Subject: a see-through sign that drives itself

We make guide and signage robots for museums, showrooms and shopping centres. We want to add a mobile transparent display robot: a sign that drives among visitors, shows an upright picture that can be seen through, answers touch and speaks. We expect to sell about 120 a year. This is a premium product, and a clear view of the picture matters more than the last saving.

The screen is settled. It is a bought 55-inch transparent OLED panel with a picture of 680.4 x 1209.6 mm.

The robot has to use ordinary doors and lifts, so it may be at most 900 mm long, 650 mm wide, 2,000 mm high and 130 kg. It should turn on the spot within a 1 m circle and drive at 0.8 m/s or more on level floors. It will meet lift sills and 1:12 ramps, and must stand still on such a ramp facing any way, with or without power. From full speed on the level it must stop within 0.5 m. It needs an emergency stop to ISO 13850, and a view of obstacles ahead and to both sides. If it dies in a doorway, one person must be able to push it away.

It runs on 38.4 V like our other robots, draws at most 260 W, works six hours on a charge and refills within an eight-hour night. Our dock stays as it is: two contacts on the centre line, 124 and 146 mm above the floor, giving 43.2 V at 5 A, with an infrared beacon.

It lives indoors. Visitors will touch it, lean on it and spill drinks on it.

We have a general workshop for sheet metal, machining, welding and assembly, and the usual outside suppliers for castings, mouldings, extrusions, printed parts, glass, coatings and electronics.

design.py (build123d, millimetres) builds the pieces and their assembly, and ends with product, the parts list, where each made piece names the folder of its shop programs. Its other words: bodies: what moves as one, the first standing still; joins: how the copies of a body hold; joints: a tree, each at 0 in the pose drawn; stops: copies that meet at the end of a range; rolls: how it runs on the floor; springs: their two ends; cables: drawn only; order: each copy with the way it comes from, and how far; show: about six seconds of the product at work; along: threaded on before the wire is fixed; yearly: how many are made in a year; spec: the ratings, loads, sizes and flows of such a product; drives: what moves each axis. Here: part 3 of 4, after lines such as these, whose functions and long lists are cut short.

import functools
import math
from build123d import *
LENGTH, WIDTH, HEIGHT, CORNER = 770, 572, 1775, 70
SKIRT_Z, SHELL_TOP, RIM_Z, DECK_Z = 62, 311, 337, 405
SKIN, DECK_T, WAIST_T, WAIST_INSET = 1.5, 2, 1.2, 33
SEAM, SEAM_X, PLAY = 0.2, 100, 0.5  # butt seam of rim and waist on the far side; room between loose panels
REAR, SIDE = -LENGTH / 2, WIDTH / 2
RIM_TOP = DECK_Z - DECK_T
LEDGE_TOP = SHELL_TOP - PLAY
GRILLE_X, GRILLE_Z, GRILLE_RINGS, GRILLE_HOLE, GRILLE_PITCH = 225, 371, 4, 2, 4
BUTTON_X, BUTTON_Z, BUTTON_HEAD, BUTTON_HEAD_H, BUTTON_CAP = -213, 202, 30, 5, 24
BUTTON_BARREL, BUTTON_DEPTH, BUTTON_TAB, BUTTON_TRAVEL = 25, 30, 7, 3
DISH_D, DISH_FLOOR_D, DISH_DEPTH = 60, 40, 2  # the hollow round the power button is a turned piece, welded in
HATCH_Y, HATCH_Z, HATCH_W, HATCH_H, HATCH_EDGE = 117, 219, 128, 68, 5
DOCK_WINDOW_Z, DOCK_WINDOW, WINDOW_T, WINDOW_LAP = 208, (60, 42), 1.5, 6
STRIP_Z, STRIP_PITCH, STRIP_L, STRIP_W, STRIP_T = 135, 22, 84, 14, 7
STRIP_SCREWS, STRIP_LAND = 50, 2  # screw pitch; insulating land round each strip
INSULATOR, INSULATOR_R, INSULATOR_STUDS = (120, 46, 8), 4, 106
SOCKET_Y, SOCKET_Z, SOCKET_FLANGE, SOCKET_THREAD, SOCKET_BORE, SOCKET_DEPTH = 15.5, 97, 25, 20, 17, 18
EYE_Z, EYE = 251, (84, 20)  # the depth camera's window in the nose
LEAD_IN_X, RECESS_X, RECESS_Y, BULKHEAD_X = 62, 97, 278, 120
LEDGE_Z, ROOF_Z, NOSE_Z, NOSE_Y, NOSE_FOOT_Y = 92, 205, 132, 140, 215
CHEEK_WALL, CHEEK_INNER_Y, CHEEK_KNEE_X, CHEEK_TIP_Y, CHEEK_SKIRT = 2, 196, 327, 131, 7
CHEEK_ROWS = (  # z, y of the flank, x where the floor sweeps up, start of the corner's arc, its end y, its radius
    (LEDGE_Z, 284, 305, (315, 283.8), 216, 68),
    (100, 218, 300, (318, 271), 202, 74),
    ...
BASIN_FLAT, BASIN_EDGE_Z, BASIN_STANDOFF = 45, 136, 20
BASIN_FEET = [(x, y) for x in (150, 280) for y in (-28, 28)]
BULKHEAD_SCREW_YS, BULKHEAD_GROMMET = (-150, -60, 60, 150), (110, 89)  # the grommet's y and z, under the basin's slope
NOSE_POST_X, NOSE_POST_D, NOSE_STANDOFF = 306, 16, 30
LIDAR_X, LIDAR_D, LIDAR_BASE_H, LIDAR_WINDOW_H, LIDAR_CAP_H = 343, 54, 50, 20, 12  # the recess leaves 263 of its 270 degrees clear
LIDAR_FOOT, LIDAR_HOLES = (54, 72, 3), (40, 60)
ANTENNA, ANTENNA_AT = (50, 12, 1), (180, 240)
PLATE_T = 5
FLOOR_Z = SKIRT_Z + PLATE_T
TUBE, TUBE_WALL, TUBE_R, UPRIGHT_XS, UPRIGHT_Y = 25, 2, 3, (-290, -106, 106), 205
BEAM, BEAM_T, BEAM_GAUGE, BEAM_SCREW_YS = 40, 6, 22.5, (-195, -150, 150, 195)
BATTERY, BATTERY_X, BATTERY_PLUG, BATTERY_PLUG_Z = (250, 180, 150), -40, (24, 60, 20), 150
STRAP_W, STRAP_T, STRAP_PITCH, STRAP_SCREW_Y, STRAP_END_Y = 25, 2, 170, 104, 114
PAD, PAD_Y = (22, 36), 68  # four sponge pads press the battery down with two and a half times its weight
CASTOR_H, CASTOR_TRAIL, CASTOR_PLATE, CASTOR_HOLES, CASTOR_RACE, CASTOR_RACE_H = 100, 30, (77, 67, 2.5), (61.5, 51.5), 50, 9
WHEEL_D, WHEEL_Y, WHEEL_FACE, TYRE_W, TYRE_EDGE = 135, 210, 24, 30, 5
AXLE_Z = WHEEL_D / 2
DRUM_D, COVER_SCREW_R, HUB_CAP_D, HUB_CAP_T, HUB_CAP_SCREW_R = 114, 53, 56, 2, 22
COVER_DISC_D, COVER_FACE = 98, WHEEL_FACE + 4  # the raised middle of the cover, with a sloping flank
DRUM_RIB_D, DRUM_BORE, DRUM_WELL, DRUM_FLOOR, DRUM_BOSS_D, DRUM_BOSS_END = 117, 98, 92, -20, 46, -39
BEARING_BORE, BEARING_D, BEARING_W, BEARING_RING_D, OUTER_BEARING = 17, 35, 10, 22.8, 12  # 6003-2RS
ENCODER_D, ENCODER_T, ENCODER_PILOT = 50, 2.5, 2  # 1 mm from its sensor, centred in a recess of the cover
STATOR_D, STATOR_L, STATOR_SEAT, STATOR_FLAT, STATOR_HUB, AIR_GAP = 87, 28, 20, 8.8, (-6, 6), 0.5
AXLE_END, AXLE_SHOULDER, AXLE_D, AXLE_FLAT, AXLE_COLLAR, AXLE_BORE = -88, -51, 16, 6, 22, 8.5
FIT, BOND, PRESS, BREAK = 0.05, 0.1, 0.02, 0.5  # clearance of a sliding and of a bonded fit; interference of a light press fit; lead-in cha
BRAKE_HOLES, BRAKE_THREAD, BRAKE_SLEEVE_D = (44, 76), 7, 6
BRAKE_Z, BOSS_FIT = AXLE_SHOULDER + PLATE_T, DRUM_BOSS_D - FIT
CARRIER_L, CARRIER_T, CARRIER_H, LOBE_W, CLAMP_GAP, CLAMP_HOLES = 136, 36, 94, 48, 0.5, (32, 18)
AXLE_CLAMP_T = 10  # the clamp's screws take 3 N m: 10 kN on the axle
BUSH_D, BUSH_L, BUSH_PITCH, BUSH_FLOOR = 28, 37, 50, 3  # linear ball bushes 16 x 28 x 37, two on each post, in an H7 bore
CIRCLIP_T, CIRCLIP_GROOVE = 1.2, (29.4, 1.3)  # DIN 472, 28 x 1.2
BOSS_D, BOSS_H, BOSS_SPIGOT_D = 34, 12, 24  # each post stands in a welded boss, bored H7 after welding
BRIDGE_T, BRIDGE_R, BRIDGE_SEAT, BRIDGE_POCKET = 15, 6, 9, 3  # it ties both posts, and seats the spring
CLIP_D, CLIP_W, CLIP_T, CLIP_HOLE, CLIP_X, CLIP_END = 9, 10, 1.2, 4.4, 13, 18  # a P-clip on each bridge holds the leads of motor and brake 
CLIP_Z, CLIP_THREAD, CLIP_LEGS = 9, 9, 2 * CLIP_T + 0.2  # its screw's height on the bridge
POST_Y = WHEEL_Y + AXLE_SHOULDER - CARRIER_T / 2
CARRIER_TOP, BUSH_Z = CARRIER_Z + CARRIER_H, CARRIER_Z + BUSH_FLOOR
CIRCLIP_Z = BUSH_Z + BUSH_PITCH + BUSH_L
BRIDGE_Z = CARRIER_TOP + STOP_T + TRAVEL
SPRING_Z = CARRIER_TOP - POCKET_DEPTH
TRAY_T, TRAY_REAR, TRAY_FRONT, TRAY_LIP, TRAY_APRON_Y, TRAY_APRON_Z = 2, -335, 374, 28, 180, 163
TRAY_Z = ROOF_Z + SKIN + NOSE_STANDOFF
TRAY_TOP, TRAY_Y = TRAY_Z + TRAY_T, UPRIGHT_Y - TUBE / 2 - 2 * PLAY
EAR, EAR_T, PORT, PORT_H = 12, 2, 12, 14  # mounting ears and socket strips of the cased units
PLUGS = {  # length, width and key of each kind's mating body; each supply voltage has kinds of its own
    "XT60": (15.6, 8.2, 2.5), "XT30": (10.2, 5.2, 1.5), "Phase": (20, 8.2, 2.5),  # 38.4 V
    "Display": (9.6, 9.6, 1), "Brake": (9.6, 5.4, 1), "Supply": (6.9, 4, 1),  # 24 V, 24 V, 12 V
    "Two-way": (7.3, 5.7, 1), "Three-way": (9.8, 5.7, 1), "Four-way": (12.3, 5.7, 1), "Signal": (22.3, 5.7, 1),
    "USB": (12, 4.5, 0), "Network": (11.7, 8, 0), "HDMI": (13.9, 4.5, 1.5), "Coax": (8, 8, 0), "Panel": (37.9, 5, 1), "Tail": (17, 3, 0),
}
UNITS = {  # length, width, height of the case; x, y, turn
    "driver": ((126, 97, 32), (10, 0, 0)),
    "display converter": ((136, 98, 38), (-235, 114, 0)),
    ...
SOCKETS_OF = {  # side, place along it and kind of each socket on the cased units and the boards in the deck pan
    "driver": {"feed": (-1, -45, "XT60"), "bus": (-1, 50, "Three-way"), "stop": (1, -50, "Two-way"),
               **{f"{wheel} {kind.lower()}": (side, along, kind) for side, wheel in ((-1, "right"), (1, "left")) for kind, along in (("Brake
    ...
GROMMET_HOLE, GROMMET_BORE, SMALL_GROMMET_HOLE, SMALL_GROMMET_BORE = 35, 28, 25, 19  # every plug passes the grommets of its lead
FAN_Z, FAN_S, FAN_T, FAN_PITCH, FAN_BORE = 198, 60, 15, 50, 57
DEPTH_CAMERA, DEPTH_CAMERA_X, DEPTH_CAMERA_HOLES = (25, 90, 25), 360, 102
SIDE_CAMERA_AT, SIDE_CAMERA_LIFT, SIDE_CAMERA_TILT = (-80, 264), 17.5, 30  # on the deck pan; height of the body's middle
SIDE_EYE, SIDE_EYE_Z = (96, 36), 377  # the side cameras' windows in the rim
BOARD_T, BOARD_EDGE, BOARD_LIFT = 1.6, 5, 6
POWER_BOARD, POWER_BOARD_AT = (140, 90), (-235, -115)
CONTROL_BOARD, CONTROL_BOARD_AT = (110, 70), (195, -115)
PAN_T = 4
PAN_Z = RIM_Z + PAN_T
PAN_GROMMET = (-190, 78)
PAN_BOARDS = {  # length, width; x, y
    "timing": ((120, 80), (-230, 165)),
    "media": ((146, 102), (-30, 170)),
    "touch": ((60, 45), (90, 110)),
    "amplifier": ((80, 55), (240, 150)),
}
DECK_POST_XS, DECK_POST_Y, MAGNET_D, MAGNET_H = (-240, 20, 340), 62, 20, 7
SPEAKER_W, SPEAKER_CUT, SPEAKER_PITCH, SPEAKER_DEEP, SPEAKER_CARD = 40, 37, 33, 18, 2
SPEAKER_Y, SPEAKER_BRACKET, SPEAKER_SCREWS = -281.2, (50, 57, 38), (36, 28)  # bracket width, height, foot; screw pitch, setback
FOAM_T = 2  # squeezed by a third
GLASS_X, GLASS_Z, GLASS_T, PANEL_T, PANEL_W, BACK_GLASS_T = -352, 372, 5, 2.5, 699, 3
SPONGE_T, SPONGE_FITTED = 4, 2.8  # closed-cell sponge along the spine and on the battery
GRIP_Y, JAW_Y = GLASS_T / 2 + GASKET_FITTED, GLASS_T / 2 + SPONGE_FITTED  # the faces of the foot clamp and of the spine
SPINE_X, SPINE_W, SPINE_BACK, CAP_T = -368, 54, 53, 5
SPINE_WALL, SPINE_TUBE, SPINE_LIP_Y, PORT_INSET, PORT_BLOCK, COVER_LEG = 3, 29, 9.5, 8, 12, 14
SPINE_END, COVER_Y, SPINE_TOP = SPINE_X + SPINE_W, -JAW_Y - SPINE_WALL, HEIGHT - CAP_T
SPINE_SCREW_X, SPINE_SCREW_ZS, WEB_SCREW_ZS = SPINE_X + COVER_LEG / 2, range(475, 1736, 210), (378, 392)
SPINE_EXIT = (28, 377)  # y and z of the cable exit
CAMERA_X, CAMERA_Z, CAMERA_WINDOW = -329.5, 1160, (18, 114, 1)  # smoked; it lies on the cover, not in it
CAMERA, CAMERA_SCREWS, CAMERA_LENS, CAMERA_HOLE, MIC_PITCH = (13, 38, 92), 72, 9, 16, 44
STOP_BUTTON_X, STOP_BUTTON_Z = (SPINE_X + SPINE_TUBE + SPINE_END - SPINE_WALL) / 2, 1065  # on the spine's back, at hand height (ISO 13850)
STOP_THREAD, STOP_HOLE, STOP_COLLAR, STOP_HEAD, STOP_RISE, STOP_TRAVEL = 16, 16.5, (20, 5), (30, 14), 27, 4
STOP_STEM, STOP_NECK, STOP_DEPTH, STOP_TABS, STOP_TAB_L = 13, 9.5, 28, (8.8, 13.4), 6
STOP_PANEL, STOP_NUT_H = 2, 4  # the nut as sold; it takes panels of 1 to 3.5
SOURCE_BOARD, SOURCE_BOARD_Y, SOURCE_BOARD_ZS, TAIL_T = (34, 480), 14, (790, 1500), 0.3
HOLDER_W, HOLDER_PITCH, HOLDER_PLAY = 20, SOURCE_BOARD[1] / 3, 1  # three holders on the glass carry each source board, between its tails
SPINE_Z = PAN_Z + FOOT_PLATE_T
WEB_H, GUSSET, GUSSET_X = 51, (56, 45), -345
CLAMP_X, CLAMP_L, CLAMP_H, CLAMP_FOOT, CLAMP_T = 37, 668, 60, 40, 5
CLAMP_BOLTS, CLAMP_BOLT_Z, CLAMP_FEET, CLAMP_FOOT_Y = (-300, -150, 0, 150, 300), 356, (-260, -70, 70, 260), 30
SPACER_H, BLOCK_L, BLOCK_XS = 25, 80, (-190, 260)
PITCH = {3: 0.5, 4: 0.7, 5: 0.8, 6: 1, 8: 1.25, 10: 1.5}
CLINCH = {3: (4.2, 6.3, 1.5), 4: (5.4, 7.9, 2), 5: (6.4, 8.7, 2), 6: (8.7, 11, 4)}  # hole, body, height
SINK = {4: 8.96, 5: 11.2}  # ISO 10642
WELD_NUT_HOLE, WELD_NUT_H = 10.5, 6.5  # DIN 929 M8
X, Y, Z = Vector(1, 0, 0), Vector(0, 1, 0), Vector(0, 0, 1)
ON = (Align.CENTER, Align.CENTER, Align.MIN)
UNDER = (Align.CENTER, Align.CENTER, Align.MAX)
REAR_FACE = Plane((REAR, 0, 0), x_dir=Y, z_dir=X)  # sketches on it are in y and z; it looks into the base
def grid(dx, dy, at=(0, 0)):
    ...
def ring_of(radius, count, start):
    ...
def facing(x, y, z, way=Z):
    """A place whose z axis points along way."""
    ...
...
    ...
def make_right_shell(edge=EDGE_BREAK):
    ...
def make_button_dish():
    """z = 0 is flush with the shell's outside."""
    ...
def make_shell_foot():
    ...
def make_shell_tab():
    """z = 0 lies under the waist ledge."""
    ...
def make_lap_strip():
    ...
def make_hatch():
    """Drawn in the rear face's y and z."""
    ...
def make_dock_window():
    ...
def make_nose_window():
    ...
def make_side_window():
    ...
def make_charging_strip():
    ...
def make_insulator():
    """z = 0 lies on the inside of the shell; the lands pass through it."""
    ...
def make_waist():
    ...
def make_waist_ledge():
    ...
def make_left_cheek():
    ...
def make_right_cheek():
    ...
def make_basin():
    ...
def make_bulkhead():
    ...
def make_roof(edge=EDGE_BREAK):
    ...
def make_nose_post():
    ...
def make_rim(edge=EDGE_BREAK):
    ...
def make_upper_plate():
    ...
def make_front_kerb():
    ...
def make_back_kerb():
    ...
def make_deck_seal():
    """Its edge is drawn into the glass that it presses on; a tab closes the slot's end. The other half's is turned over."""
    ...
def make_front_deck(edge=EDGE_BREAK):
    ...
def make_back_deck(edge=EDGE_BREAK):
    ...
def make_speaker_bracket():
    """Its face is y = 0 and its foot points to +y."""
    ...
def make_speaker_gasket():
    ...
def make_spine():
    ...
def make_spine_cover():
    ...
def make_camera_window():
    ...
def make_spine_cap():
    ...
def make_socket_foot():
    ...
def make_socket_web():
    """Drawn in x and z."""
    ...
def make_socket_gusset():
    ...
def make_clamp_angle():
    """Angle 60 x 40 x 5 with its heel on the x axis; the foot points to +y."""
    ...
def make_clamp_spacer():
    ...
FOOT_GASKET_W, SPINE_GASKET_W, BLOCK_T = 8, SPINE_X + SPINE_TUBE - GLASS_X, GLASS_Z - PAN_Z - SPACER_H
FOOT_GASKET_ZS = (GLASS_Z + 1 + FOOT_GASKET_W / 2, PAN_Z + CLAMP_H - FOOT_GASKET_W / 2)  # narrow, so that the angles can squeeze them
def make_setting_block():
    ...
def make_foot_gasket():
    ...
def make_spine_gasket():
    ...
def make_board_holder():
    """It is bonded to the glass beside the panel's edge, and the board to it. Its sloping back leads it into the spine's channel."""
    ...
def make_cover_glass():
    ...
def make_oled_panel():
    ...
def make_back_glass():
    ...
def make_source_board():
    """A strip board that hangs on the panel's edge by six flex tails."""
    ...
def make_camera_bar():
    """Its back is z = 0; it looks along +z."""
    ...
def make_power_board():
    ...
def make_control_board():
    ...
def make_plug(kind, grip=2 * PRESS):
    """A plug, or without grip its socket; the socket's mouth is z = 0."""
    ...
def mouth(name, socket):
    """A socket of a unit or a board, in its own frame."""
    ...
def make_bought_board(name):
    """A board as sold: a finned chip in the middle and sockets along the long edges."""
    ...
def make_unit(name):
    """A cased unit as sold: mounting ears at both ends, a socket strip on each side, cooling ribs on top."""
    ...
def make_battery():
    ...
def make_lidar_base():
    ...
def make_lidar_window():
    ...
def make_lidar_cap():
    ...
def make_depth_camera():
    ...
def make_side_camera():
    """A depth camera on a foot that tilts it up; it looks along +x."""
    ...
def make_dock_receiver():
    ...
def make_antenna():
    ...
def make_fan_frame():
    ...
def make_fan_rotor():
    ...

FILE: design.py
def make_speaker():
    """The flange's back is z = 0; the sound goes to +z."""
    with BuildPart() as speaker:
        with BuildSketch():
            RectangleRounded(SPEAKER_W, SPEAKER_W, 3.2)
            holes(SPEAKER_HOLES, 3.2)
        extrude(amount=0.8)
        add(turned([(0, -SPEAKER_DEEP), (30, -SPEAKER_DEEP), (30, -8), (33, -8), (SPEAKER_CUT - 1, 0), (SPEAKER_W - 1, 0), (SPEAKER_W - 1, SPEAKER_CARD), (35, SPEAKER_CARD), (0, SPEAKER_CARD)]))
        add(turned([(0, SPEAKER_CARD), (34, SPEAKER_CARD), (11, -4.5), (0, -2.5)]), mode=Mode.SUBTRACT)  # the cone
    return speaker.part


def make_button_body():
    with BuildPart() as body:
        add(turned([(0, -BUTTON_DEPTH), (BUTTON_BARREL - 2, -BUTTON_DEPTH), (BUTTON_BARREL - 2, -16), (BUTTON_BARREL, -16), (BUTTON_BARREL, 0), (BUTTON_HEAD, 0), (BUTTON_HEAD, BUTTON_HEAD_H - 0.8),
                    (BUTTON_HEAD - 1.6, BUTTON_HEAD_H), (BUTTON_CAP + 0.2, BUTTON_HEAD_H), (BUTTON_CAP + 0.2, PLAY), (0, PLAY)]))
        with Locations((0, 0, -BUTTON_DEPTH)):
            with GridLocations(8, 8, 2, 2):
                Box(0.5, 2.8, BUTTON_TAB, align=UNDER)
    return body.part


def make_button_cap():
    low, top = PLAY + BUTTON_TRAVEL, BUTTON_HEAD_H + BUTTON_TRAVEL
    return turned([(0, low), (BUTTON_CAP, low), (BUTTON_CAP, top - 1), (BUTTON_CAP - 2, top), (0, top)])


def make_stop_button():
    """z = 0 lies on the spine's back."""
    with BuildPart() as body:
        Cylinder(STOP_COLLAR[0] / 2, STOP_COLLAR[1], align=ON)
        fillet(body.edges().group_by(Axis.Z)[-1], 1.2)
        Cylinder(STOP_THREAD / 2, STOP_NECK, align=UNDER)
        drilled([(0, 0, STOP_COLLAR[1])], STOP_STEM + 0.3, STOP_TRAVEL + 1)
    return body.part


def make_stop_button_cap():
    with BuildPart() as cap:
        with Locations((0, 0, STOP_RISE)):
            Cylinder(STOP_HEAD[0] / 2, STOP_HEAD[1], align=UNDER)
            fillet(cap.edges().group_by(Axis.Z)[-1], STOP_HEAD[1] / 2)
            fillet(cap.edges().group_by(Axis.Z)[0], 1.5)
            Cylinder(STOP_STEM / 2, STOP_RISE - STOP_COLLAR[1] + 1, align=UNDER)
    return cap.part


def make_stop_button_nut():
    with BuildPart() as nut:
        with BuildSketch(Plane.XY.offset(-STOP_PANEL)):
            Circle(STOP_COLLAR[0] / 2)
            holes(ring_of(STOP_COLLAR[0] / 2, 12, 0), 2)  # for the ring key
            Circle(STOP_THREAD / 2, mode=Mode.SUBTRACT)
        extrude(amount=-STOP_NUT_H)
    return nut.part


def make_stop_button_contacts():
    """Two contact blocks on a coupling that clips to the body's end."""
    with BuildPart() as contacts:
        with BuildSketch(Plane.XY.offset(-STOP_NECK)):
            RectangleRounded(STOP_COLLAR[0], STOP_COLLAR[0], 2)
        extrude(amount=-6)
        with Locations((0, 0, -STOP_DEPTH)):
            with GridLocations(STOP_TABS[0], 0, 2, 1):
                Box(STOP_TABS[0] - 0.3, 17.8, STOP_DEPTH - STOP_NECK, align=ON)
            with GridLocations(*STOP_TABS, 2, 2):
                Box(2.8, 0.5, STOP_TAB_L, align=UNDER)
    return contacts.part


def panel_nut(thread):
    with BuildPart() as nut:
        with BuildSketch(Plane.XY.offset(-SKIN)):
            RegularPolygon((thread + 3) / 2, 6, major_radius=False, rotation=30)
            Circle(thread / 2, mode=Mode.SUBTRACT)
        extrude(amount=-3)
    return nut.part


def make_socket_shell():
    return turned([(SOCKET_BORE, -SOCKET_DEPTH), (SOCKET_THREAD, -SOCKET_DEPTH), (SOCKET_THREAD, 0), (SOCKET_FLANGE, 0), (SOCKET_FLANGE, 2), (SOCKET_FLANGE - 4, 4), (SOCKET_BORE, 4)])


def make_socket_insert(pins):
    with BuildPart() as insert:
        with Locations((0, 0, -SOCKET_DEPTH)):
            Cylinder(SOCKET_BORE / 2, SOCKET_DEPTH + 1, align=ON)
            with PolarLocations(4.5, pins):  # solder cups
                Cylinder(1.25, 5, align=UNDER)
        drilled([(*p, 1) for p in ring_of(4.5, pins, 0)], 2.5, 9)
    return insert.part


def make_grommet(hole, bore, panel, flange, lip):
    return turned([(bore, lip), (flange - lip, lip), (flange, lip / 2), (flange, 0), (hole, 0), (hole, -panel), (flange, -panel), (flange, -panel - lip / 2), (flange - lip, -panel - lip), (bore, -panel - lip)])

def make_lead_clip():
    """z = 0 lies on the bridge, with the screw at the origin; the leads run along y at x = -CLIP_X."""
    r = CLIP_D / 2 + CLIP_T
    with BuildPart() as clip:
        with BuildSketch(Plane.XZ):
            span(-CLIP_X, CLIP_END - CLIP_X, 0, CLIP_LEGS)
            with Locations((-CLIP_X, r)):
                Circle(r)
                Circle(CLIP_D / 2, mode=Mode.SUBTRACT)
            span(-CLIP_X, CLIP_END - CLIP_X, CLIP_T, CLIP_LEGS - CLIP_T, mode=Mode.SUBTRACT)
        extrude(amount=CLIP_W / 2, both=True)
        fillet(clip.edges().filter_by(Axis.Z).group_by(Axis.X)[-1], 0.4 * CLIP_W)
        drilled([(0, 0, CLIP_LEGS)], CLIP_HOLE, CLIP_LEGS)
    return clip.part


# ======== Fasteners

HEX_KEY = {3: 2.5, 4: 3, 5: 4, 6: 5, 8: 6}


def screw(d, length, head, key):
    with BuildPart() as body:
        add(turned([(0, -length), (d - PITCH[d], -length), (d, PITCH[d] / 2 - length), *head, (0, head[-1][1])]))
        with BuildSketch(Plane.XY.offset(head[-1][1])):
            RegularPolygon(key / 2, 6, major_radius=False)
        extrude(amount=-0.35 * d, mode=Mode.SUBTRACT)
    return body.part


@functools.cache
def cap_screw(d, length):
    """ISO 4762."""
    head = {3: 5.5, 4: 7, 5: 8.5, 6: 10, 8: 13}[d]
    return screw(d, length, [(d, 0), (head, 0), (head, 0.9 * d), (head - 0.2 * d, d)], HEX_KEY[d])


@functools.cache
def button_screw(d, length):
    """ISO 7380."""
    head, key = {3: (5.7, 2), 4: (7.6, 2.5), 5: (9.5, 3), 6: (10.5, 4), 8: (14, 5)}[d]
    return screw(d, length, [(d, 0), (head, 0), (head, 0.08 * d), (0.9 * head, 0.22 * d), (0.7 * head, 0.42 * d), (1.2 * key, 0.55 * d)], key)


@functools.cache
def sunk_screw(d, length):
    """ISO 10642."""
    return screw(d, length, [(d, (d - SINK[d]) / 2), (SINK[d], 0)], {4: 2.5, 5: 3}[d])


@functools.cache
def lock_nut(d):
    """ISO 10511."""
    flats, hexagon, height = {4: (7, 3.2, 5), 6: (10, 5.2, 7), 10: (16, 8.4, 11.4)}[d]
    with BuildPart() as nut:
        with BuildSketch():
            RegularPolygon(flats / 2, 6, major_radius=False)
        extrude(amount=hexagon)
        Cylinder(0.46 * flats, height, align=ON)
        Cylinder(d / 2, height, align=ON, mode=Mode.SUBTRACT)
    return nut.part


@functools.cache
def clinch_nut(d):
    shank, body, height = CLINCH[d]
    return turned([(d, -0.9), (shank, -0.9), (shank, 0), (body, 0), (body, height), (d, height)])


def make_weld_nut():
    """DIN 929, M8; its pilot sits in the hole."""
    with BuildPart() as nut:
        with BuildSketch():
            RegularPolygon(7, 6, major_radius=False)
        extrude(amount=WELD_NUT_H)
        Cylinder(WELD_NUT_HOLE / 2 - 0.05, 0.9, align=UNDER)
        drilled([(0, 0, WELD_NUT_H)], 8, 2 * WELD_NUT_H)
    return nut.part


def weld_stud(length):
    """ISO 13918 PT, M4."""
    return turned([(0, 0), (5.5, 0), (5.5, 1), (3.5, 1), (3.5, 2), (4, 2), (4, length - 0.4), (3.2, length), (0, length)])


def make_weld_pin():
    """ISO 13918 UT, 6 x 10."""
    return turned([(0, 0), (7.5, 0), (7.5, 1), (6, 1), (6, 9.5), (5, 10), (0, 10)])


STUD_END, STANDOFF_THREAD = 8, 10


def hex_standoff(d, length):
    with BuildPart() as standoff:
        with BuildSketch():
            RegularPolygon((d + 3) / 2, 6, major_radius=False)
        extrude(amount=length)
        Cylinder(d / 2, STUD_END, align=UNDER)
        drilled([(0, 0, length)], d, STANDOFF_THREAD)
    return standoff.part


def make_pot_magnet():
    return turned([(0, -STUD_END), (4, -STUD_END), (4, 0), (MAGNET_D, 0), (MAGNET_D, MAGNET_H), (0, MAGNET_H)])


# ======== Where the moving and the repeated groups stand

WHEELS = [Location(Plane((0, side * WHEEL_Y, AXLE_Z), x_dir=-side * X, z_dir=side * Y)) for side in (-1, 1)]  # right, left
BEARING_SEATS = [wheel * Pos(0, 0, z) for wheel in WHEELS for z in (DRUM_FLOOR - BEARING_W, OUTER_BEARING)]
SLIDERS = [Location((0, side * POST_Y, 0), (0, 0, 90 - 90 * side)) for side in (-1, 1)]  # carriers and bridges, with their +y outward
CLIPS = [Location(Plane((0, side * (POST_Y - CARRIER_T / 2), BRIDGE_Z + CLIP_Z), x_dir=-X, z_dir=-side * Y)) for side in (-1, 1)]
CLAMP_Z = AXLE_Z - (AXLE_D - FIT) / 2
FORKS = [Location((x, y, CASTOR_H), (0, 0, turn)) for (x, y), turn in zip(CASTORS, CASTOR_TURNS)]
POWER_BUTTON, STOP_BUTTON = facing(BUTTON_X, DISH_DEPTH - SIDE, BUTTON_Z, -Y), facing(STOP_BUTTON_X, SPINE_BACK, STOP_BUTTON_Z, Y)
SOCKETS = [facing(REAR, side * SOCKET_Y, SOCKET_Z, -X) for side in (-1, 1)]  # charger, service
SPEAKERS = [facing(side * GRILLE_X, SPEAKER_Y, GRILLE_Z, -Y) for side in (-1, 1)]
FAN_AT = facing(TRAY_REAR - FAN_T, HATCH_Y, FAN_Z, X)
TRAY_BOARD_Z, PAN_BOARD_Z = TRAY_TOP + BOARD_LIFT, PAN_Z + BOARD_LIFT
LIDAR_Z = BASIN_Z + SKIN
INSULATOR_BACK = REAR + SKIN + INSULATOR[2]
DECK_POST_L = RIM_TOP - MAGNET_H - PAN_Z
STRIP_SCREW_PLACES = grid(STRIP_SCREWS, STRIP_PITCH, (0, STRIP_Z))
HOLDER_ZS = [z + k * HOLDER_PITCH for z in SOURCE_BOARD_ZS for k in (-1, 0, 1)]


def antenna_place(side):
    """Under a cheek's floor, where no steel hides it."""
    (z0, y0, *_), (z1, y1, *_) = CHEEK_ROWS[:2]
    (x, y), rise = ANTENNA_AT, (z1 - z0) / (y0 - y1)
    return facing(x, side * y, z0 - CHEEK_WALL + rise * (y0 - CHEEK_WALL - y), Vector(0, -side * rise, -1).normalized())


def unit_place(name):
    if name in PAN_BOARDS:
        return Pos(*PAN_BOARDS[name][1], PAN_BOARD_Z)
    x, y, turn = UNITS[name][1]
    return Location((x, y, TRAY_TOP), (0, 0, turn))


def sockets_for(kind):
    """The unit and the socket of each plug of this kind."""
    return [(name, socket) for name, its in SOCKETS_OF.items() for socket in its if its[socket][2] == kind]


def plugs(kind):
    return placed(make_plug(kind), [unit_place(name) * mouth(name, socket) for name, socket in sockets_for(kind)])


def placed(piece, places):
    return [place * piece for place in places]


def at_height(points, z, way=Z):
    return [facing(x, y, z, way) for x, y in points]


def on_rear(points, x, way):
    return [facing(x, y, z, way) for y, z in points]


if __name__ == "__main__":
    assembly = Compound(children=[
        # chassis
        Location() * make_floor_plate(),  # Floor plate-1
        *placed(make_upright(), [Pos(x, side * UPRIGHT_Y, FLOOR_Z) for x in UPRIGHT_XS for side in (-1, 1)]),  # Upright
        *placed(make_tray_lug(), LUGS),  # Tray lug
        BEAM_PLACES[0] * make_spine_beam(),  # Spine beam-1
        *placed(make_weld_nut(), at_height(FOOT_PLATE_SCREWS, RIM_Z - BEAM_T, -Z)),  # Beam nut
        *placed(make_cross_beam(), BEAM_PLACES[1:]),  # Cross beam
        *placed(make_post_boss(), at_height(POSTS, FLOOR_Z)),  # Post boss
        *placed(make_castor_bracket(), at_height(CASTORS, 0)),  # Castor bracket
        *placed(make_weld_nut(), at_height(CASTOR_SCREWS, CASTOR_H + PLATE_T)),  # Castor nut
        *placed(make_castor_plate(), at_height(CASTORS, CASTOR_H)),  # Castor plate
        *placed(make_castor_fork(), FORKS),  # Castor fork
        *placed(make_castor_wheel(), FORKS),  # Castor wheel
        *placed(button_screw(8, 16), at_height(CASTOR_SCREWS, CASTOR_H - CASTOR_PLATE[2], -Z)),  # Castor screw
        # hub motors
        *placed(make_axle(), WHEELS),  # Axle
        *placed(make_stator(), WHEELS),  # Stator
        *placed(make_winding(), WHEELS),  # Winding
        *placed(make_sensor_board(), [w * Pos(0, 0, STATOR_HUB[1]) for w in WHEELS]),  # Hall and encoder board
        *placed(make_hall_sensors(), WHEELS),  # Hall sensors
        *placed(make_magnet_ring(), WHEELS),  # Magnet ring
        *placed(make_encoder_ring(), [w * Pos(0, 0, OUTER_BEARING - ENCODER_T) for w in WHEELS]),  # Encoder ring
        *placed(make_drum(), WHEELS),  # Drum
        *placed(make_tyre(), WHEELS),  # Tyre
        *placed(make_wheel_cover(), WHEELS),  # Wheel cover
        *placed(make_hub_cap(), WHEELS),  # Hub cap
        *placed(make_bearing_inner(), BEARING_SEATS),  # Bearing inner ring
        *placed(make_bearing_outer(), BEARING_SEATS),  # Bearing outer ring
        *placed(make_shaft_seal(), [w * Pos(0, 0, DRUM_BOSS_END) for w in WHEELS]),  # Shaft seal
        *placed(button_screw(3, 10), [w * Pos(*p, WHEEL_FACE) for w in WHEELS for p in COVER_SCREWS]),  # Wheel cover screw
        *placed(button_screw(3, 8), [w * Pos(*p, COVER_FACE + HUB_CAP_T) for w in WHEELS for p in HUB_CAP_SCREWS]),  # Hub cap screw
        # holding brakes
        *placed(make_brake_body(), WHEELS),  # Brake body
        *placed(make_brake_disc(), WHEELS),  # Brake disc
        *placed(make_brake_lever(), WHEELS),  # Brake lever
        *placed(make_brake_plate(), [w * Pos(0, 0, AXLE_SHOULDER) for w in WHEELS]),  # Brake plate
        *placed(sunk_screw(4, 10), [w * facing(*p, AXLE_SHOULDER, -Z) for w in WHEELS for p in BRAKE_SCREWS]),  # Brake screw
        *placed(button_screw(5, 16), [w * Pos(*p, BRAKE_Z) for w in WHEELS for p in BRAKE_PLATE_SCREWS]),  # Brake plate screw
        # suspension
        *placed(make_carrier(), [s * Pos(0, 0, AXLE_Z) for s in SLIDERS]),  # Carrier
        *placed(make_axle_clamp(), at_height(CARRIERS, CLAMP_Z)),  # Axle clamp
        *placed(cap_screw(6, 25), at_height([p for at in CARRIERS for p in grid(*CLAMP_HOLES, at)], CLAMP_Z - AXLE_CLAMP_T, -Z)),  # Axle clamp screw
        *placed(make_bush(), at_height(POSTS, BUSH_Z)),  # Lower bush
        *placed(make_bush_spacer(), at_height(POSTS, BUSH_Z + BUSH_L)),  # Bush spacer
        *placed(make_bush(), at_height(POSTS, BUSH_Z + BUSH_PITCH)),  # Upper bush
        *placed(make_bush_circlip(), at_height(POSTS, CIRCLIP_Z + CIRCLIP_GROOVE[1] - CIRCLIP_T)),  # Bush circlip
        *placed(make_guide_post(), at_height(POSTS, FLOOR_Z)),  # Guide post
        *placed(cap_screw(8, 20), at_height(POSTS, SKIRT_Z, -Z)),  # Post screw
        *placed(make_stop_ring(), at_height(POSTS, FLOOR_Z + BOSS_H) + at_height(POSTS, CARRIER_TOP)),  # Stop ring
        *placed(make_spring(), at_height(CARRIERS, SPRING_Z)),  # Spring
        *placed(make_post_bridge(), [s * Pos(0, 0, BRIDGE_Z) for s in SLIDERS]),  # Post bridge
        *placed(button_screw(8, 20), at_height(POSTS, BRIDGE_Z + BRIDGE_T)),  # Bridge screw
        *placed(make_lead_clip(), CLIPS),  # Lead clip
        *placed(button_screw(4, 10), [c * Pos(0, 0, CLIP_LEGS) for c in CLIPS]),  # Lead clip screw
        # battery
        Pos(BATTERY_X, 0, FLOOR_Z) * make_battery_tray(),  # Battery tray-1
        Pos(BATTERY_X, 0, BATTERY_Z) * make_battery(),  # Battery-1
        *placed(make_battery_strap(), [Pos(x, 0, BATTERY_Z) for x in STRAP_XS]),  # Battery strap
        *placed(make_strap_pad(), at_height(grid(STRAP_PITCH, 2 * PAD_Y, (BATTERY_X, 0)), BATTERY_Z + BATTERY[2] + SPONGE_FITTED - SPONGE_T)),  # Strap pad
        *placed(cap_screw(5, 10), at_height(STRAP_SCREWS, BATTERY_Z + STRAP_T)),  # Strap screw
        # lidar recess
        Location() * make_bulkhead(),  # Bulkhead-1
        *placed(button_screw(5, 8), at_height(BULKHEAD_SCREWS, FLOOR_Z + SKIN)),  # Bulkhead screw
        *placed(clinch_nut(4), at_height(ROOF_SCREWS, ROOF_Z - SKIN, -Z)),  # Bulkhead nut
        facing(BULKHEAD_X, *BULKHEAD_GROMMET, X) * make_grommet(SMALL_GROMMET_HOLE, SMALL_GROMMET_BORE, SKIN, 30, 2),  # Bulkhead grommet-1
        Location() * make_right_cheek(),  # Right cheek-1
        Location() * make_left_cheek(),  # Left cheek-1
        *placed(turned([(4, 0), (5, 0), (5, -6), (4, -6)]), at_height(CHEEK_SCREWS, FLOOR_Z, -Z)),  # Cheek insert
        *placed(button_screw(4, 12), at_height(CHEEK_SCREWS, SKIRT_Z, -Z)),  # Cheek screw
        *placed(make_antenna(), [antenna_place(side) for side in (-1, 1)]),  # Antenna
        *placed(hex_standoff(4, BASIN_STANDOFF), at_height(BASIN_FEET, FLOOR_Z)),  # Basin standoff
        Location() * make_basin(),  # Basin-1
        *placed(button_screw(4, 8), at_height(BASIN_FEET, LIDAR_Z)),  # Basin screw
        *placed(clinch_nut(3), at_height(LIDAR_SCREWS, BASIN_Z, -Z)),  # Lidar nut
        Pos(LIDAR_X, 0, LIDAR_Z) * make_lidar_base(),  # Lidar base-1
        Pos(LIDAR_X, 0, LIDAR_Z + LIDAR_BASE_H) * make_lidar_window(),  # Lidar window-1
        Pos(LIDAR_X, 0, LIDAR_Z + LIDAR_BASE_H + LIDAR_WINDOW_H) * make_lidar_cap(),  # Lidar cap-1
        *placed(button_screw(3, 8), at_height(LIDAR_SCREWS, LIDAR_Z + LIDAR_FOOT[2])),  # Lidar screw
        Pos(NOSE_POST_X, 0, FLOOR_Z) * make_nose_post(),  # Nose post-1
        facing(NOSE_POST_X, 0, SKIRT_Z, -Z) * button_screw(5, 16),  # Nose post screw-1
        Location() * make_roof(),  # Roof-1
        *placed(button_screw(4, 8), at_height(ROOF_SCREWS, ROOF_Z + SKIN)),  # Roof screw
        Pos(NOSE_POST_X, 0, ROOF_Z + SKIN) * hex_standoff(5, NOSE_STANDOFF),  # Nose standoff-1
        # electronics tray
        Location() * make_electronics_tray(),  # Electronics tray-1
        *placed(button_screw(5, 8), at_height(TRAY_SCREWS, TRAY_TOP)),  # Tray screw
        Pos(NOSE_POST_X, 0, TRAY_TOP) * button_screw(5, 10),  # Tray nose screw-1
        *placed(clinch_nut(4), at_height(UNIT_SCREWS, TRAY_Z, -Z)),  # Unit nut
        *placed(clinch_nut(4), on_rear(FAN_SCREWS + RECEIVER_SCREWS, TRAY_REAR + TRAY_T, X)),  # Apron nut
        *placed(tube(CLINCH[3][0], 3, TRAY_T + BOARD_LIFT), at_height(TRAY_STANDOFFS, TRAY_Z)),  # Tray standoff
        *placed(make_grommet(GROMMET_HOLE, GROMMET_BORE, TRAY_T, 42, 2.2), at_height(TRAY_GROMMETS, TRAY_TOP)),  # Tray grommet
        unit_place("driver") * make_unit("driver"),  # Motor driver-1
        unit_place("display converter") * make_unit("display converter"),  # Display converter-1
        unit_place("logic converter") * make_unit("logic converter"),  # Logic converter-1
        unit_place("computer") * make_unit("computer"),  # Navigation computer-1
        unit_place("contactor") * make_unit("contactor"),  # Contactor-1
        Pos(DEPTH_CAMERA_X, 0, TRAY_TOP) * make_depth_camera(),  # Depth camera-1
        *placed(button_screw(4, 8), at_height(UNIT_SCREWS, TRAY_TOP + EAR_T)),  # Unit screw
        Pos(*POWER_BOARD_AT, TRAY_BOARD_Z) * make_power_board(),  # Power board-1
        Pos(*CONTROL_BOARD_AT, TRAY_BOARD_Z) * make_control_board(),  # Control board-1
        *placed(button_screw(3, 6), at_height(TRAY_STANDOFFS, TRAY_BOARD_Z + BOARD_T)),  # Tray board screw
        FAN_AT * make_fan_frame(),  # Fan frame-1
        FAN_AT * make_fan_rotor(),  # Fan rotor-1
        *placed(button_screw(4, 20), on_rear(FAN_SCREWS, TRAY_REAR - FAN_T, -X)),  # Fan screw
        facing(TRAY_REAR, 0, DOCK_WINDOW_Z, -X) * make_dock_receiver(),  # Dock receiver-1
        *placed(button_screw(4, 8), on_rear(RECEIVER_SCREWS, TRAY_REAR - EAR_T, -X)),  # Receiver screw
        # shell
        Location() * make_right_shell(),  # Right shell-1
        Location() * make_left_shell(),  # Left shell-1
        *placed(make_lap_strip(), LAP_STRIPS),  # Lap strip
        *placed(make_shell_tab(), SHELL_TABS),  # Shell tab
        *placed(clinch_nut(4), at_height(TAB_SCREWS, LEDGE_TOP - 2 * SKIN, -Z)),  # Tab nut
        *placed(button_screw(4, 6), at_height(TAB_SCREWS, LEDGE_TOP)),  # Tab screw
        *placed(make_shell_foot(), SHELL_FEET),  # Shell foot
        *placed(clinch_nut(5), at_height(SHELL_SCREWS, FLOOR_Z + SKIN)),  # Shell nut
        *placed(button_screw(5, 10), at_height(SHELL_SCREWS, SKIRT_Z, -Z)),  # Shell screw
        Location(REAR_FACE) * make_hatch(),  # Hatch-1
        *placed(clinch_nut(3), on_rear(HATCH_SCREWS, REAR + SKIN, X)),  # Hatch nut
        *placed(button_screw(3, 6), on_rear(HATCH_SCREWS, REAR - SKIN, -X)),  # Hatch screw
        facing(REAR, 0, DOCK_WINDOW_Z, -X) * make_dock_window(),  # Dock window-1
        facing(LENGTH / 2 - SKIN, 0, EYE_Z, -X) * make_nose_window(),  # Nose window-1
        *placed(weld_stud(16), [facing(REAR + SKIN, side * INSULATOR_STUDS / 2, STRIP_Z, X) for side in (-1, 1)]),  # Insulator stud
        facing(REAR + SKIN, 0, STRIP_Z, -X) * make_insulator(),  # Insulator-1
        *placed(lock_nut(4), [facing(INSULATOR_BACK, side * INSULATOR_STUDS / 2, STRIP_Z, X) for side in (-1, 1)]),  # Insulator nut
        *placed(make_charging_strip(), [facing(REAR, 0, z, -X) for z in STRIP_ZS]),  # Charging strip
        *placed(tube(7, 3.2, 0.5), on_rear(STRIP_SCREW_PLACES, INSULATOR_BACK, X)),  # Strip washer
        *placed(tube(7, 3.2, 0.5), on_rear(STRIP_SCREW_PLACES, INSULATOR_BACK + 0.5, X)),  # Strip spring washer
        *placed(cap_screw(3, 14), on_rear(STRIP_SCREW_PLACES, INSULATOR_BACK + 1, X)),  # Strip screw
        SOCKETS[0] * make_socket_shell(),  # Charge socket-1
        SOCKETS[0] * make_socket_insert(2),  # Charge socket insert-1
        SOCKETS[0] * panel_nut(SOCKET_THREAD),  # Charge socket nut-1
        SOCKETS[1] * make_socket_shell(),  # Service socket-1
        SOCKETS[1] * make_socket_insert(4),  # Service socket insert-1
        SOCKETS[1] * panel_nut(SOCKET_THREAD),  # Service socket nut-1
        facing(BUTTON_X, -SIDE, BUTTON_Z, -Y) * make_button_dish(),  # Button dish-1
        POWER_BUTTON * make_button_body(),  # Power button-1
        POWER_BUTTON * make_button_cap(),  # Power button cap-1
        POWER_BUTTON * panel_nut(BUTTON_BARREL),  # Power button nut-1
        # waist and deck
        Location() * make_waist(),  # Waist-1
        Location() * make_waist_ledge(),  # Waist ledge-1
        *placed(clinch_nut(4), at_height(WAIST_SCREWS, RIM_Z - WAIST_T, -Z)),  # Waist nut
        *placed(button_screw(4, 10), at_height(WAIST_SCREWS, PAN_Z)),  # Waist screw
        Location() * make_upper_plate(),  # Upper plate-1
        Location() * make_rim(),  # Rim-1
        *placed(make_side_window(), [facing(SIDE_CAMERA_AT[0], side * (SIDE - SKIN), SIDE_EYE_Z, -side * Y) for side in (-1, 1)]),  # Side window
        *placed(cap_screw(6, 12), at_height(BEAM_SCREWS, PAN_Z)),  # Beam screw
        Pos(*PAN_GROMMET, PAN_Z) * make_grommet(GROMMET_HOLE, GROMMET_BORE, PAN_T, 42, 2.2),  # Pan grommet-1
        Location() * make_front_kerb(),  # Front kerb-1
        Location() * make_back_kerb(),  # Back kerb-1
        *placed(tube(CLINCH[3][0], 3, PAN_T + BOARD_LIFT), at_height(PAN_STANDOFFS, RIM_Z)),  # Pan standoff
        unit_place("timing") * make_bought_board("timing"),  # Timing board-1
        unit_place("media") * make_bought_board("media"),  # Media board-1
        unit_place("touch") * make_bought_board("touch"),  # Touch controller-1
        unit_place("amplifier") * make_bought_board("amplifier"),  # Amplifier-1
        *placed(button_screw(3, 6), at_height(PAN_STANDOFFS, PAN_BOARD_Z + BOARD_T)),  # Pan board screw
        *placed(make_speaker_bracket(), [Pos(side * GRILLE_X, SPEAKER_Y, PAN_Z) for side in (-1, 1)]),  # Speaker bracket
        *placed(clinch_nut(3), [s * facing(*p, -SKIN, -Z) for s in SPEAKERS for p in SPEAKER_HOLES]),  # Speaker nut
        *placed(make_speaker(), SPEAKERS),  # Speaker
        *placed(button_screw(3, 6), [s * Pos(*p, 0.8) for s in SPEAKERS for p in SPEAKER_HOLES]),  # Speaker screw
        *placed(make_speaker_gasket(), [s * Pos(0, 0, SPEAKER_CARD) for s in SPEAKERS]),  # Speaker gasket
        *placed(button_screw(4, 6), at_height(SPEAKER_FEET, PAN_Z + SKIN)),  # Speaker bracket screw
        *placed(make_side_camera(), SIDE_CAMERAS),  # Side camera
        *placed(button_screw(4, 6), at_height(SIDE_CAMERA_SCREWS, PAN_Z + EAR_T)),  # Side camera screw
        *placed(hex_standoff(4, DECK_POST_L), at_height(DECK_POSTS, PAN_Z)),  # Deck post
        *placed(make_pot_magnet(), at_height(DECK_POSTS, PAN_Z + DECK_POST_L)),  # Deck magnet
        Location() * make_front_deck(),  # Front deck-1
        Location() * make_back_deck(),  # Back deck-1
        *placed(make_weld_pin(), at_height(DECK_PINS, RIM_TOP, -Z)),  # Deck pin
        *placed(make_deck_seal(), [facing(0, 0, RIM_TOP, -Z), facing(0, 0, RIM_TOP - FOAM_T)]),  # Deck seal
        # display
        Location() * make_socket_foot(),  # Socket foot-1
        facing(0, SPINE_BACK + PLATE_T, 0, -Y) * make_socket_web(),  # Socket web-1
        facing(GUSSET_X, SPINE_BACK + PLATE_T, SPINE_Z, X) * make_socket_gusset(),  # Socket gusset-1
        *placed(cap_screw(8, 25), at_height(FOOT_PLATE_SCREWS, SPINE_Z)),  # Socket screw
        Location() * make_spine(),  # Spine-1
        *placed(sunk_screw(5, 25), at_height(SPINE_PORTS, PAN_Z, -Z)),  # Spine foot screw

        facing(SPINE_END, *SPINE_EXIT, X) * make_grommet(SMALL_GROMMET_HOLE, SMALL_GROMMET_BORE, SPINE_WALL, 31, 2),  # Spine grommet-1
        STOP_BUTTON * make_stop_button(),  # Stop button-1
        STOP_BUTTON * make_stop_button_cap(),  # Stop button cap-1
        STOP_BUTTON * Pos(0, 0, STOP_PANEL - SPINE_WALL) * make_stop_button_nut(),  # Stop button nut-1
        STOP_BUTTON * make_stop_button_contacts(),  # Stop button contacts-1
        Location() * make_spine_cover(),  # Spine cover-1
        *placed(sunk_screw(4, 55), [facing(SPINE_SCREW_X, SPINE_BACK, z, Y) for z in SPINE_SCREW_ZS]),  # Spine screw
        *placed(cap_screw(4, 60), [facing(SPINE_SCREW_X, SPINE_BACK + PLATE_T, z, Y) for z in WEB_SCREW_ZS]),  # Web screw
        Location() * make_spine_cap(),  # Spine cap-1
        *placed(sunk_screw(5, 16), at_height(SPINE_PORTS, HEIGHT)),  # Spine cap screw
        facing(CAMERA_X, SPINE_BACK - SPINE_WALL, CAMERA_Z, -Y) * make_camera_bar(),  # Camera bar-1
        *placed(button_screw(3, 8), [facing(CAMERA_X, SPINE_BACK, CAMERA_Z + side * CAMERA_SCREWS / 2, Y) for side in (-1, 1)]),  # Camera screw
        facing(CAMERA_X, COVER_Y, CAMERA_Z, -Y) * make_camera_window(),  # Camera window-1
        *placed(make_spine_gasket(), [facing(GLASS_X + SPINE_GASKET_W / 2, side * JAW_Y, (SPINE_TOP + GLASS_Z) / 2, -side * Y) for side in (1, -1)]),  # Spine gasket
        Location() * make_cover_glass(),  # Cover glass-1
        Location() * make_oled_panel(),  # OLED panel-1
        Location() * make_back_glass(),  # Back glass-1
        *placed(make_source_board(), [Pos(0, 0, z) for z in SOURCE_BOARD_ZS]),  # Source board
        *placed(make_board_holder(), [Pos(0, 0, z) for z in HOLDER_ZS]),  # Board holder
        *placed(make_clamp_angle(), [Location((CLAMP_X, side * GRIP_Y, PAN_Z), (0, 0, 90 - 90 * side)) for side in (1, -1)]),  # Clamp angle
        Pos(CLAMP_X, 0, PAN_Z) * make_clamp_spacer(),  # Clamp spacer-1
        *placed(make_setting_block(), [Pos(x, 0, PAN_Z + SPACER_H) for x in BLOCK_XS]),  # Setting block
        *placed(make_foot_gasket(), [facing(CLAMP_X, side * GRIP_Y, z, -side * Y) for side in (1, -1) for z in FOOT_GASKET_ZS]),  # Foot gasket
        *placed(cap_screw(6, 30), [facing(CLAMP_X + x, -GRIP_Y - CLAMP_T, CLAMP_BOLT_Z, -Y) for x in CLAMP_BOLTS]),  # Clamp bolt
        *placed(lock_nut(6), [facing(CLAMP_X + x, GRIP_Y + CLAMP_T, CLAMP_BOLT_Z, Y) for x in CLAMP_BOLTS]),  # Clamp nut
        *placed(clinch_nut(6), at_height(CLAMP_SCREWS, RIM_Z, -Z)),  # Pan nut
        *placed(cap_screw(6, 14), at_height(CLAMP_SCREWS, PAN_Z + CLAMP_T)),  # Clamp foot screw
        # plugs
        *plugs("XT60"),  # XT60 plug
        *plugs("XT30"),  # XT30 plug
        *plugs("Phase"),  # Phase plug
        *plugs("Signal"),  # Signal plug
        *plugs("Brake"),  # Brake plug
        *plugs("Display"),  # Display plug
        *plugs("Supply"),  # Supply plug
        *plugs("Two-way"),  # Two-way plug
        *plugs("Three-way"),  # Three-way plug
        *plugs("Four-way"),  # Four-way plug
        *plugs("USB"),  # USB plug
        *plugs("Network"),  # Network plug
        *plugs("HDMI"),  # HDMI plug
        *plugs("Coax"),  # Coax plug
        *plugs("Panel"),  # Panel plug
        *plugs("Tail"),  # Tail plug
    ])


# ======== The product

PALE, DARK, BLACK, ORANGE = "#c6c8c9 paint", "#4a4a4b paint", "black paint", "#c87414"


def made(name, material, finish, **more):
    return {name: {"folder": name.lower().replace(" ", "_"), "material": material, "finish": finish, **more}}


def unit(bought, material, finish, grams, **more):
    return {"bought": bought, "material": material, "finish": finish, "grams": grams, **more}


def thread(d, start, end, male=False, pitch=None):
    return {"male": male, "d": d, "pitch": pitch or PITCH[d], "from": list(start), "to": list(end)}


def standoff(d, length):
    return unit(f"brass pillar M{d}, {length} high, with an {STUD_END} mm stud, {d + 3} across flats", "brass", "nickel", round(length * d * d / 65 + 1, 1),
                threads=[thread(d, (0, 0, 0), (0, 0, -STUD_END), True), thread(d, (0, 0, length), (0, 0, length - STANDOFF_THREAD))])


def stud(length):
    return unit(f"weld stud M4 x {length}, ISO 13918 PT, steel 4.8, copper plated", "mild steel S235", "copper plated steel", length / 12, threads=[thread(4, (0, 0, 2), (0, 0, length), True)])


def panel_unit(name, inner, bought, d, grams, finish, inner_finish):
    """Body, inner part and nut of a socket or button."""
    return {name: unit(bought, "stainless steel 304", finish, grams, threads=[thread(d, (0, 0, 0), (0, 0, -16), True, 1)]),
            f"{name} {inner}": unit(bought, "PBT-GF30", inner_finish, 5),
            f"{name} nut": unit(bought, "brass", "nickel", d / 6, threads=[thread(d, (0, 0, -SKIN), (0, 0, -SKIN - 3), False, 1)])}


def n(name, first, last=None):
    """The copies 1 to first, or first to last."""
    return [f"{name}-{k}" for k in (range(first, last + 1) if last else range(1, first + 1))]


def join(kind, host, *guests):
    return [[guest, host, kind] for guest in guests]


def put(copies, way=None, travel=None):
    step = {"put": [copies] if isinstance(copies, str) else copies}
    return step if way is None else {**step, "from": list(way), "travel": travel}


def group(name, *steps):
    return {"group": name, "steps": list(steps)}


def panel_steps(name, inner, out):
    return put([f"{name}-1", f"{name} {inner}-1"], out, 45), put(f"{name} nut-1", -out, 45)


CASTOR = "swivel castor, top plate 77 x 67, 75 x 25 polyurethane, 75 kg"
MOTOR = "frameless outer-rotor motor 98 x 28, 27 slots, 30 poles, N42SH, M270-35A, 34 turns a tooth, class H, 36 V 200 W, 6 N m, 15 A peak, with Hall sensors and 4096-count encoder board"
BRAKE = "slim spring-applied brake 8 N m, 24 V 15 W, 100 x 21, hub bore 46 with two flats, latching hand release with switch"
LIDAR = "2D lidar 905 nm, 270 degrees, 25 m, 12 V 3 W, with Ethernet and supply leads"
FAN = "axial fan 60 x 60 x 15, 12 V, 28 m3/h"
PANEL = "55-inch transparent OLED panel, 1920 x 1080, active area 680.4 x 1209.6, with touch film and source boards, 24 V 110 W"
BUSH = unit("linear ball bush 16 x 28 x 37, standard, 774 N", "bearing steel", "ground steel", 69)
STOP = "emergency stop button 16 mm, 30 mm head, twist release, 2 NC"
STEEL, SHEET, GALVANISED, ALUMINIUM, EXTRUDED = "mild steel S235", "steel DC01", "galvanised steel DX51D", "aluminium 6061-T6", "aluminium 6063-T6"

WELD_NUT = unit("hexagon weld nut M8, DIN 929", STEEL, BLACK, 5.3, threads=[thread(8, (0, 0, -0.9), (0, 0, WELD_NUT_H))])
PLUG_NAMES = {  # as sold, and its colour
    "XT60": ("XT60 plug, 2 poles, 30 A", "yellow"), "XT30": ("XT30 plug, 2 poles, 15 A", "yellow"), "Phase": ("MR60 plug, 3 poles, 30 A", "yellow"),
    "Signal": ("XH crimp plug, 8 ways, 3 A", "white"),
    "Brake": ("latching crimp plug, 4.2 mm pitch, 2 ways, 9 A", "white"), "Display": ("latching crimp plug, 4.2 mm pitch, 4 ways, 9 A", "white"),
    "Supply": ("latching crimp plug, 3 mm pitch, 2 ways, 8 A", "black"), "Two-way": ("XH crimp plug, 2 ways, 3 A", "white"),
    "Three-way": ("XH crimp plug, 3 ways, 3 A", "white"), "Four-way": ("XH crimp plug, 4 ways, 3 A", "white"),
    "USB": ("USB type A plug", "black"), "Network": ("RJ45 plug", "grey"), "HDMI": ("HDMI type A plug", "black"), "Coax": ("SMA plug", "grey"),
    "Panel": ("micro-coax plug, 0.5 mm pitch, 51 ways", "grey"), "Tail": ("flat cable plug, 0.5 mm pitch, 30 ways", "blue"),
}

# Screws in the wheels, brakes, axle clamps, posts and castors go in with medium threadlocker, which has no join of its own
STANDARD_PARTS = {
    "ISO7380 M3x6": ("Tray board screw", "Pan board screw", "Hatch screw", "Speaker screw"),
    "ISO7380 M3x8": ("Hub cap screw", "Lidar screw", "Camera screw"),
    "ISO7380 M3x10": ("Wheel cover screw",),
    "ISO7380 M4x6": ("Speaker bracket screw", "Tab screw", "Side camera screw"),
    "ISO7380 M4x8": ("Basin screw", "Roof screw", "Unit screw", "Receiver screw"),
    "ISO7380 M4x10": ("Waist screw", "Lead clip screw"),
    "ISO7380 M4x12": ("Cheek screw",),
    "ISO7380 M4x20": ("Fan screw",),
    "ISO7380 M5x8": ("Bulkhead screw", "Tray screw"),
    "ISO7380 M5x10": ("Shell screw", "Tray nose screw"),
    "ISO7380 M5x16": ("Nose post screw", "Brake plate screw"),
    "ISO7380 M8x16": ("Castor screw",),
    "ISO7380 M8x20": ("Bridge screw",),
    "ISO4762 M3x14": ("Strip screw",),
    "ISO10642 M4x10": ("Brake screw",),
    "ISO10642 M4x55": ("Spine screw",),
    "ISO4762 M4x60": ("Web screw",),
    "ISO4762 M5x10": ("Strap screw",),
    "ISO4762 M6x12": ("Beam screw",),
    "ISO4762 M6x14": ("Clamp foot screw",),
    "ISO4762 M6x25": ("Axle clamp screw",),
    "ISO4762 M6x30": ("Clamp bolt",),
    "ISO4762 M8x20": ("Post screw",),
    "ISO4762 M8x25": ("Socket screw",),
    "ISO10642 M5x16": ("Spine cap screw",),
    "ISO10642 M5x25": ("Spine foot screw",),
    "ISO10511 M4": ("Insulator nut",),
    "ISO7040 M6": ("Clamp nut",),
    "ISO7089 M3": ("Strip washer",),
    "DIN137 M3": ("Strip spring washer",),
    "CLINCH M3": ("Lidar nut", "Hatch nut", "Speaker nut"),
    "CLINCH M4": ("Bulkhead nut", "Unit nut", "Apron nut", "Waist nut", "Tab nut"),
    "CLINCH M5": ("Shell nut",),
    "CLINCH M6": ("Pan nut",),
    "STANDOFF M3x8": ("Tray standoff",),
    "STANDOFF M3x10": ("Pan standoff",),
    "INSERT M4x6": ("Cheek insert",),
    "BEARING 6003": ("Bearing inner ring", "Bearing outer ring"),
}

PIECES = {
    **made("Floor plate", STEEL, BLACK), **made("Upright", STEEL, BLACK), **made("Spine beam", STEEL, BLACK), **made("Cross beam", STEEL, BLACK),
    **made("Castor bracket", STEEL, BLACK), **made("Tray lug", STEEL, BLACK), **made("Post boss", STEEL, BLACK),
    **made("Axle", "steel C45", "blackened steel"), **made("Drum", ALUMINIUM, "black anodised aluminium"),
    **made("Wheel cover", ALUMINIUM, f"{ORANGE} paint"), **made("Hub cap", ALUMINIUM, "aluminium"),
    **made("Tyre", "rubber", f"{ORANGE} rubber"),  # polyurethane rubber
    **made("Carrier", ALUMINIUM, "aluminium"), **made("Axle clamp", STEEL, "zinc steel"),
    **made("Guide post", "hardened shaft steel", "ground steel"), **made("Bush spacer", ALUMINIUM, "aluminium"),
    **made("Stop ring", "rubber NR", "black rubber"), **made("Spring", "spring steel", "steel"), **made("Post bridge", ALUMINIUM, "aluminium"),
    **made("Battery tray", GALVANISED, "zinc steel"), **made("Battery strap", GALVANISED, "zinc steel"), **made("Strap pad", "foam", "black foam"),
    **made("Bulkhead", SHEET, PALE), **made("Right cheek", "PA12", PALE), **made("Left cheek", "PA12", PALE), **made("Basin", SHEET, "#5d6061 paint"),
    **made("Nose post", ALUMINIUM, "aluminium"), **made("Roof", SHEET, PALE),
    **made("Electronics tray", GALVANISED, "zinc steel"), **made("Power board", "FR4", "green"), **made("Control board", "FR4", "green"),
    **made("Right shell", SHEET, PALE), **made("Left shell", SHEET, PALE), **made("Lap strip", SHEET, PALE), **made("Button dish", STEEL, PALE),
    **made("Shell foot", SHEET, PALE), **made("Shell tab", SHEET, PALE), **made("Hatch", SHEET, "#b4b5b6 paint"),
    **made("Dock window", "acrylic", "#b0b1b2 plastic"), **made("Nose window", "acrylic", "clear"), **made("Side window", "acrylic", "clear"),  # the grey one passes infrared
    **made("Insulator", "acetal (POM)", "dark grey plastic"), **made("Charging strip", "brass C360", "nickel"),
    **made("Waist", SHEET, "#38393a paint"), **made("Waist ledge", SHEET, DARK), **made("Upper plate", STEEL, PALE), **made("Rim", SHEET, PALE),
    **made("Speaker bracket", GALVANISED, "zinc steel"), **made("Speaker gasket", "foam", "black foam"),
    **made("Front deck", SHEET, "#606061 paint"), **made("Back deck", SHEET, "#606061 paint"),
    **made("Socket foot", STEEL, BLACK), **made("Socket web", STEEL, BLACK), **made("Socket gusset", STEEL, BLACK),
    **made("Spine", EXTRUDED, DARK), **made("Spine cover", EXTRUDED, "#3e3e3f paint"), **made("Spine cap", "aluminium 5052-H32", DARK),
    **made("Camera window", "acrylic", "#262627 plastic"), **made("Spine gasket", "foam", "black foam"), **made("Board holder", "PA12", "black plastic"),
    **made("Clamp angle", EXTRUDED, "black anodised aluminium"), **made("Clamp spacer", EXTRUDED, "aluminium"),
    **made("Setting block", "rubber EPDM", "black rubber"), **made("Foot gasket", "rubber EPDM", "black rubber"),
    **made("Brake plate", STEEL, "zinc steel"), **made("Deck seal", "foam", "black foam"),
    **made("Front kerb", "rubber EPDM", "black rubber"), **made("Back kerb", "rubber EPDM", "black rubber"),
    **{name: {"bought": size} for size, names in STANDARD_PARTS.items() for name in names},
    "Wheel cover screw": {"bought": "ISO7380 M3x10", "finish": "blackened steel"},
    "Hub cap screw": {"bought": "ISO7380 M3x8", "finish": "blackened steel"},
    "Spine screw": {"bought": "ISO10642 M4x55", "finish": "blackened steel"},
    "Spine cap screw": {"bought": "ISO10642 M5x16", "finish": "blackened steel"},
    "Beam nut": WELD_NUT, "Castor nut": WELD_NUT,
    "Castor plate": unit(CASTOR, "zinc steel", "blackened steel", 153),
    "Castor fork": unit(CASTOR, "zinc steel", "blackened steel", 194),
    "Castor wheel": unit(CASTOR, "rubber", "#3a3a3a rubber", 87),
    "Stator": unit(MOTOR, "electrical steel", "steel", 480),
    "Winding": unit(MOTOR, "copper", "copper", 240),
    "Hall and encoder board": unit(MOTOR, "FR4", "green plastic", 9),
    "Hall sensors": unit(MOTOR, "FR4", "green plastic", 3),
    "Magnet ring": unit(MOTOR, "steel", "nickel", 290),
    "Encoder ring": unit("multipole encoder magnet ring 50 x 38 x 2.5", "ferrite", "black ferrite", 6),
    "Brake body": unit(BRAKE, STEEL, "blackened steel", 720, threads=[thread(4, (*p, BRAKE_Z), (*p, BRAKE_Z + BRAKE_THREAD)) for p in BRAKE_SCREWS]),
    "Brake disc": unit(BRAKE, "steel hub, aluminium disc with linings", "black linings", 70),
    "Brake lever": unit(BRAKE, STEEL, "red paint", 30),
    "Shaft seal": unit("rotary shaft seal 17 x 30 x 7, type A, nbr", "rubber", "black rubber", 7.4),
    "Lower bush": BUSH, "Upper bush": BUSH,
    "Bush circlip": unit("bore circlip DIN 472 28 x 1.2, groove 29.4 x 1.3", "spring steel", "blackened spring steel", 1.8),
    "Battery": unit("LiFePO4 battery pack 38.4 V 30 Ah, 24 round cells of 15 Ah in 12 pairs, with protection board, thermistor, 30 A fuse, switch input, separate charge port and RS-485 gauge", "steel", "#1f5fb0 plastic", 10600),
    "Bulkhead grommet": unit("rubber grommet for a 25 mm hole, 25 x 19, 1.5 mm panel", "rubber", "black rubber", 2.6, flexible=True),
    "Tray grommet": unit("rubber grommet for a 35 mm hole, 35 x 28, 2 mm panel", "rubber", "black rubber", 5.3, flexible=True),
    "Pan grommet": unit("rubber grommet for a 35 mm hole, 35 x 28, 4 mm panel", "rubber", "black rubber", 6, flexible=True),
    "Spine grommet": unit("rubber grommet for a 25 mm hole, 25 x 19, 3 mm panel", "rubber", "black rubber", 3.2, flexible=True),
    "Lead clip": unit("nylon P-clip 9 mm, 10 wide, M4, black", "PA6", "black plastic", 0.85, flexible=True),
    "Antenna": unit("self-adhesive Wi-Fi antenna 50 x 12", "FR4", "black plastic", 2),
    "Basin standoff": standoff(4, BASIN_STANDOFF), "Nose standoff": standoff(5, NOSE_STANDOFF), "Deck post": standoff(4, DECK_POST_L),
    "Lidar base": unit(LIDAR, "aluminium", "black plastic", 150),
    "Lidar window": unit(LIDAR, "PC", "#9a9d9f plastic", 30),
    "Lidar cap": unit(LIDAR, "PC", "black plastic", 20),
    "Motor driver": unit("two-channel hub servo driver 24 to 48 V, 15 A each, 30 A peak, RS-485, stop input, two 24 V 1 A brake outputs", "aluminium", "black anodised aluminium", 430),
    "Display converter": unit("DC-DC converter 30 to 60 V in, 24 V 8 A out", "aluminium", "aluminium", 600),
    "Logic converter": unit("DC-DC converter 30 to 60 V in, 12 V 8 A out", "aluminium", "aluminium", 330),
    "Navigation computer": unit("fanless navigation computer 12 V 20 W, 8 GB, 128 GB, Wi-Fi, 4 USB ports, 5 V serial port", "aluminium", "dark grey paint", 750),
    **{f"{kind} plug": unit(name, "PA6", f"{colour} plastic", round(PLUGS[kind][0] * PLUGS[kind][1] / 50, 1)) for kind, (name, colour) in PLUG_NAMES.items()},
    "Contactor": unit("DC contactor 48 V 50 A, coil 12 V 3 W", "PBT-GF30", "black plastic", 160),
    "Depth camera": unit("depth camera 79 x 63 degrees with inertial sensor, USB 5 V 2 W", "aluminium", "black plastic", 90),
    "Side camera": unit("depth camera 79 x 63 degrees, USB 5 V 2 W, on a foot tilted 30 degrees", "aluminium", "black plastic", 110),
    "Dock receiver": unit("infrared docking receiver, three eyes, 5 V 0.1 W", "ABS", "black plastic", 18),
    "Fan frame": unit(FAN, "pbt, glass-filled", "black plastic", 24.4),
    "Fan rotor": unit(FAN, "pbt, glass-filled", "dark grey plastic", 16.8),
    "Insulator stud": stud(16),
    "Deck pin": unit("unthreaded weld pin 6 x 10, ISO 13918 UT, steel 4.8, copper plated", "mild steel S235", "copper plated steel", 2.3),
    **panel_unit("Charge socket", "insert", "round panel socket 20 mm, keyed, 2 pins, 10 A", SOCKET_THREAD, 18, "nickel", "black plastic"),
    **panel_unit("Service socket", "insert", "round panel socket 20 mm, keyed, 4 pins, 5 A", SOCKET_THREAD, 18, "nickel", "black plastic"),
    **panel_unit("Power button", "cap", "panel push button 25 mm, latching, raised, 1 NO, 5 A", BUTTON_BARREL, 30, "#8f9192 paint", "#adb0b0 plastic"),
    "Stop button": unit(STOP, "PA6", "yellow plastic", 5, threads=[thread(STOP_THREAD, (0, 0, -STOP_NECK), (0, 0, -0.5), True, 1)]),
    "Stop button cap": unit(STOP, "PA6", "red plastic", 6),
    "Stop button nut": unit(STOP, "PA6", "grey plastic", 1.5, threads=[thread(STOP_THREAD, (0, 0, -STOP_PANEL - STOP_NUT_H), (0, 0, -STOP_PANEL), False, 1)]),
    "Stop button contacts": unit(STOP, "PA6", "grey plastic", 5),
    "Timing board": unit("OLED timing and power board, 24 V 6 A in", "FR4", "green plastic", 110),
    "Media board": unit("media board, quad core 1.92 GHz, 4 GB, 32 GB, 12 V 12 W", "FR4", "green plastic", 170),
    "Touch controller": unit("ten-point capacitive touch controller, USB 5 V 1 W", "FR4", "green plastic", 25),
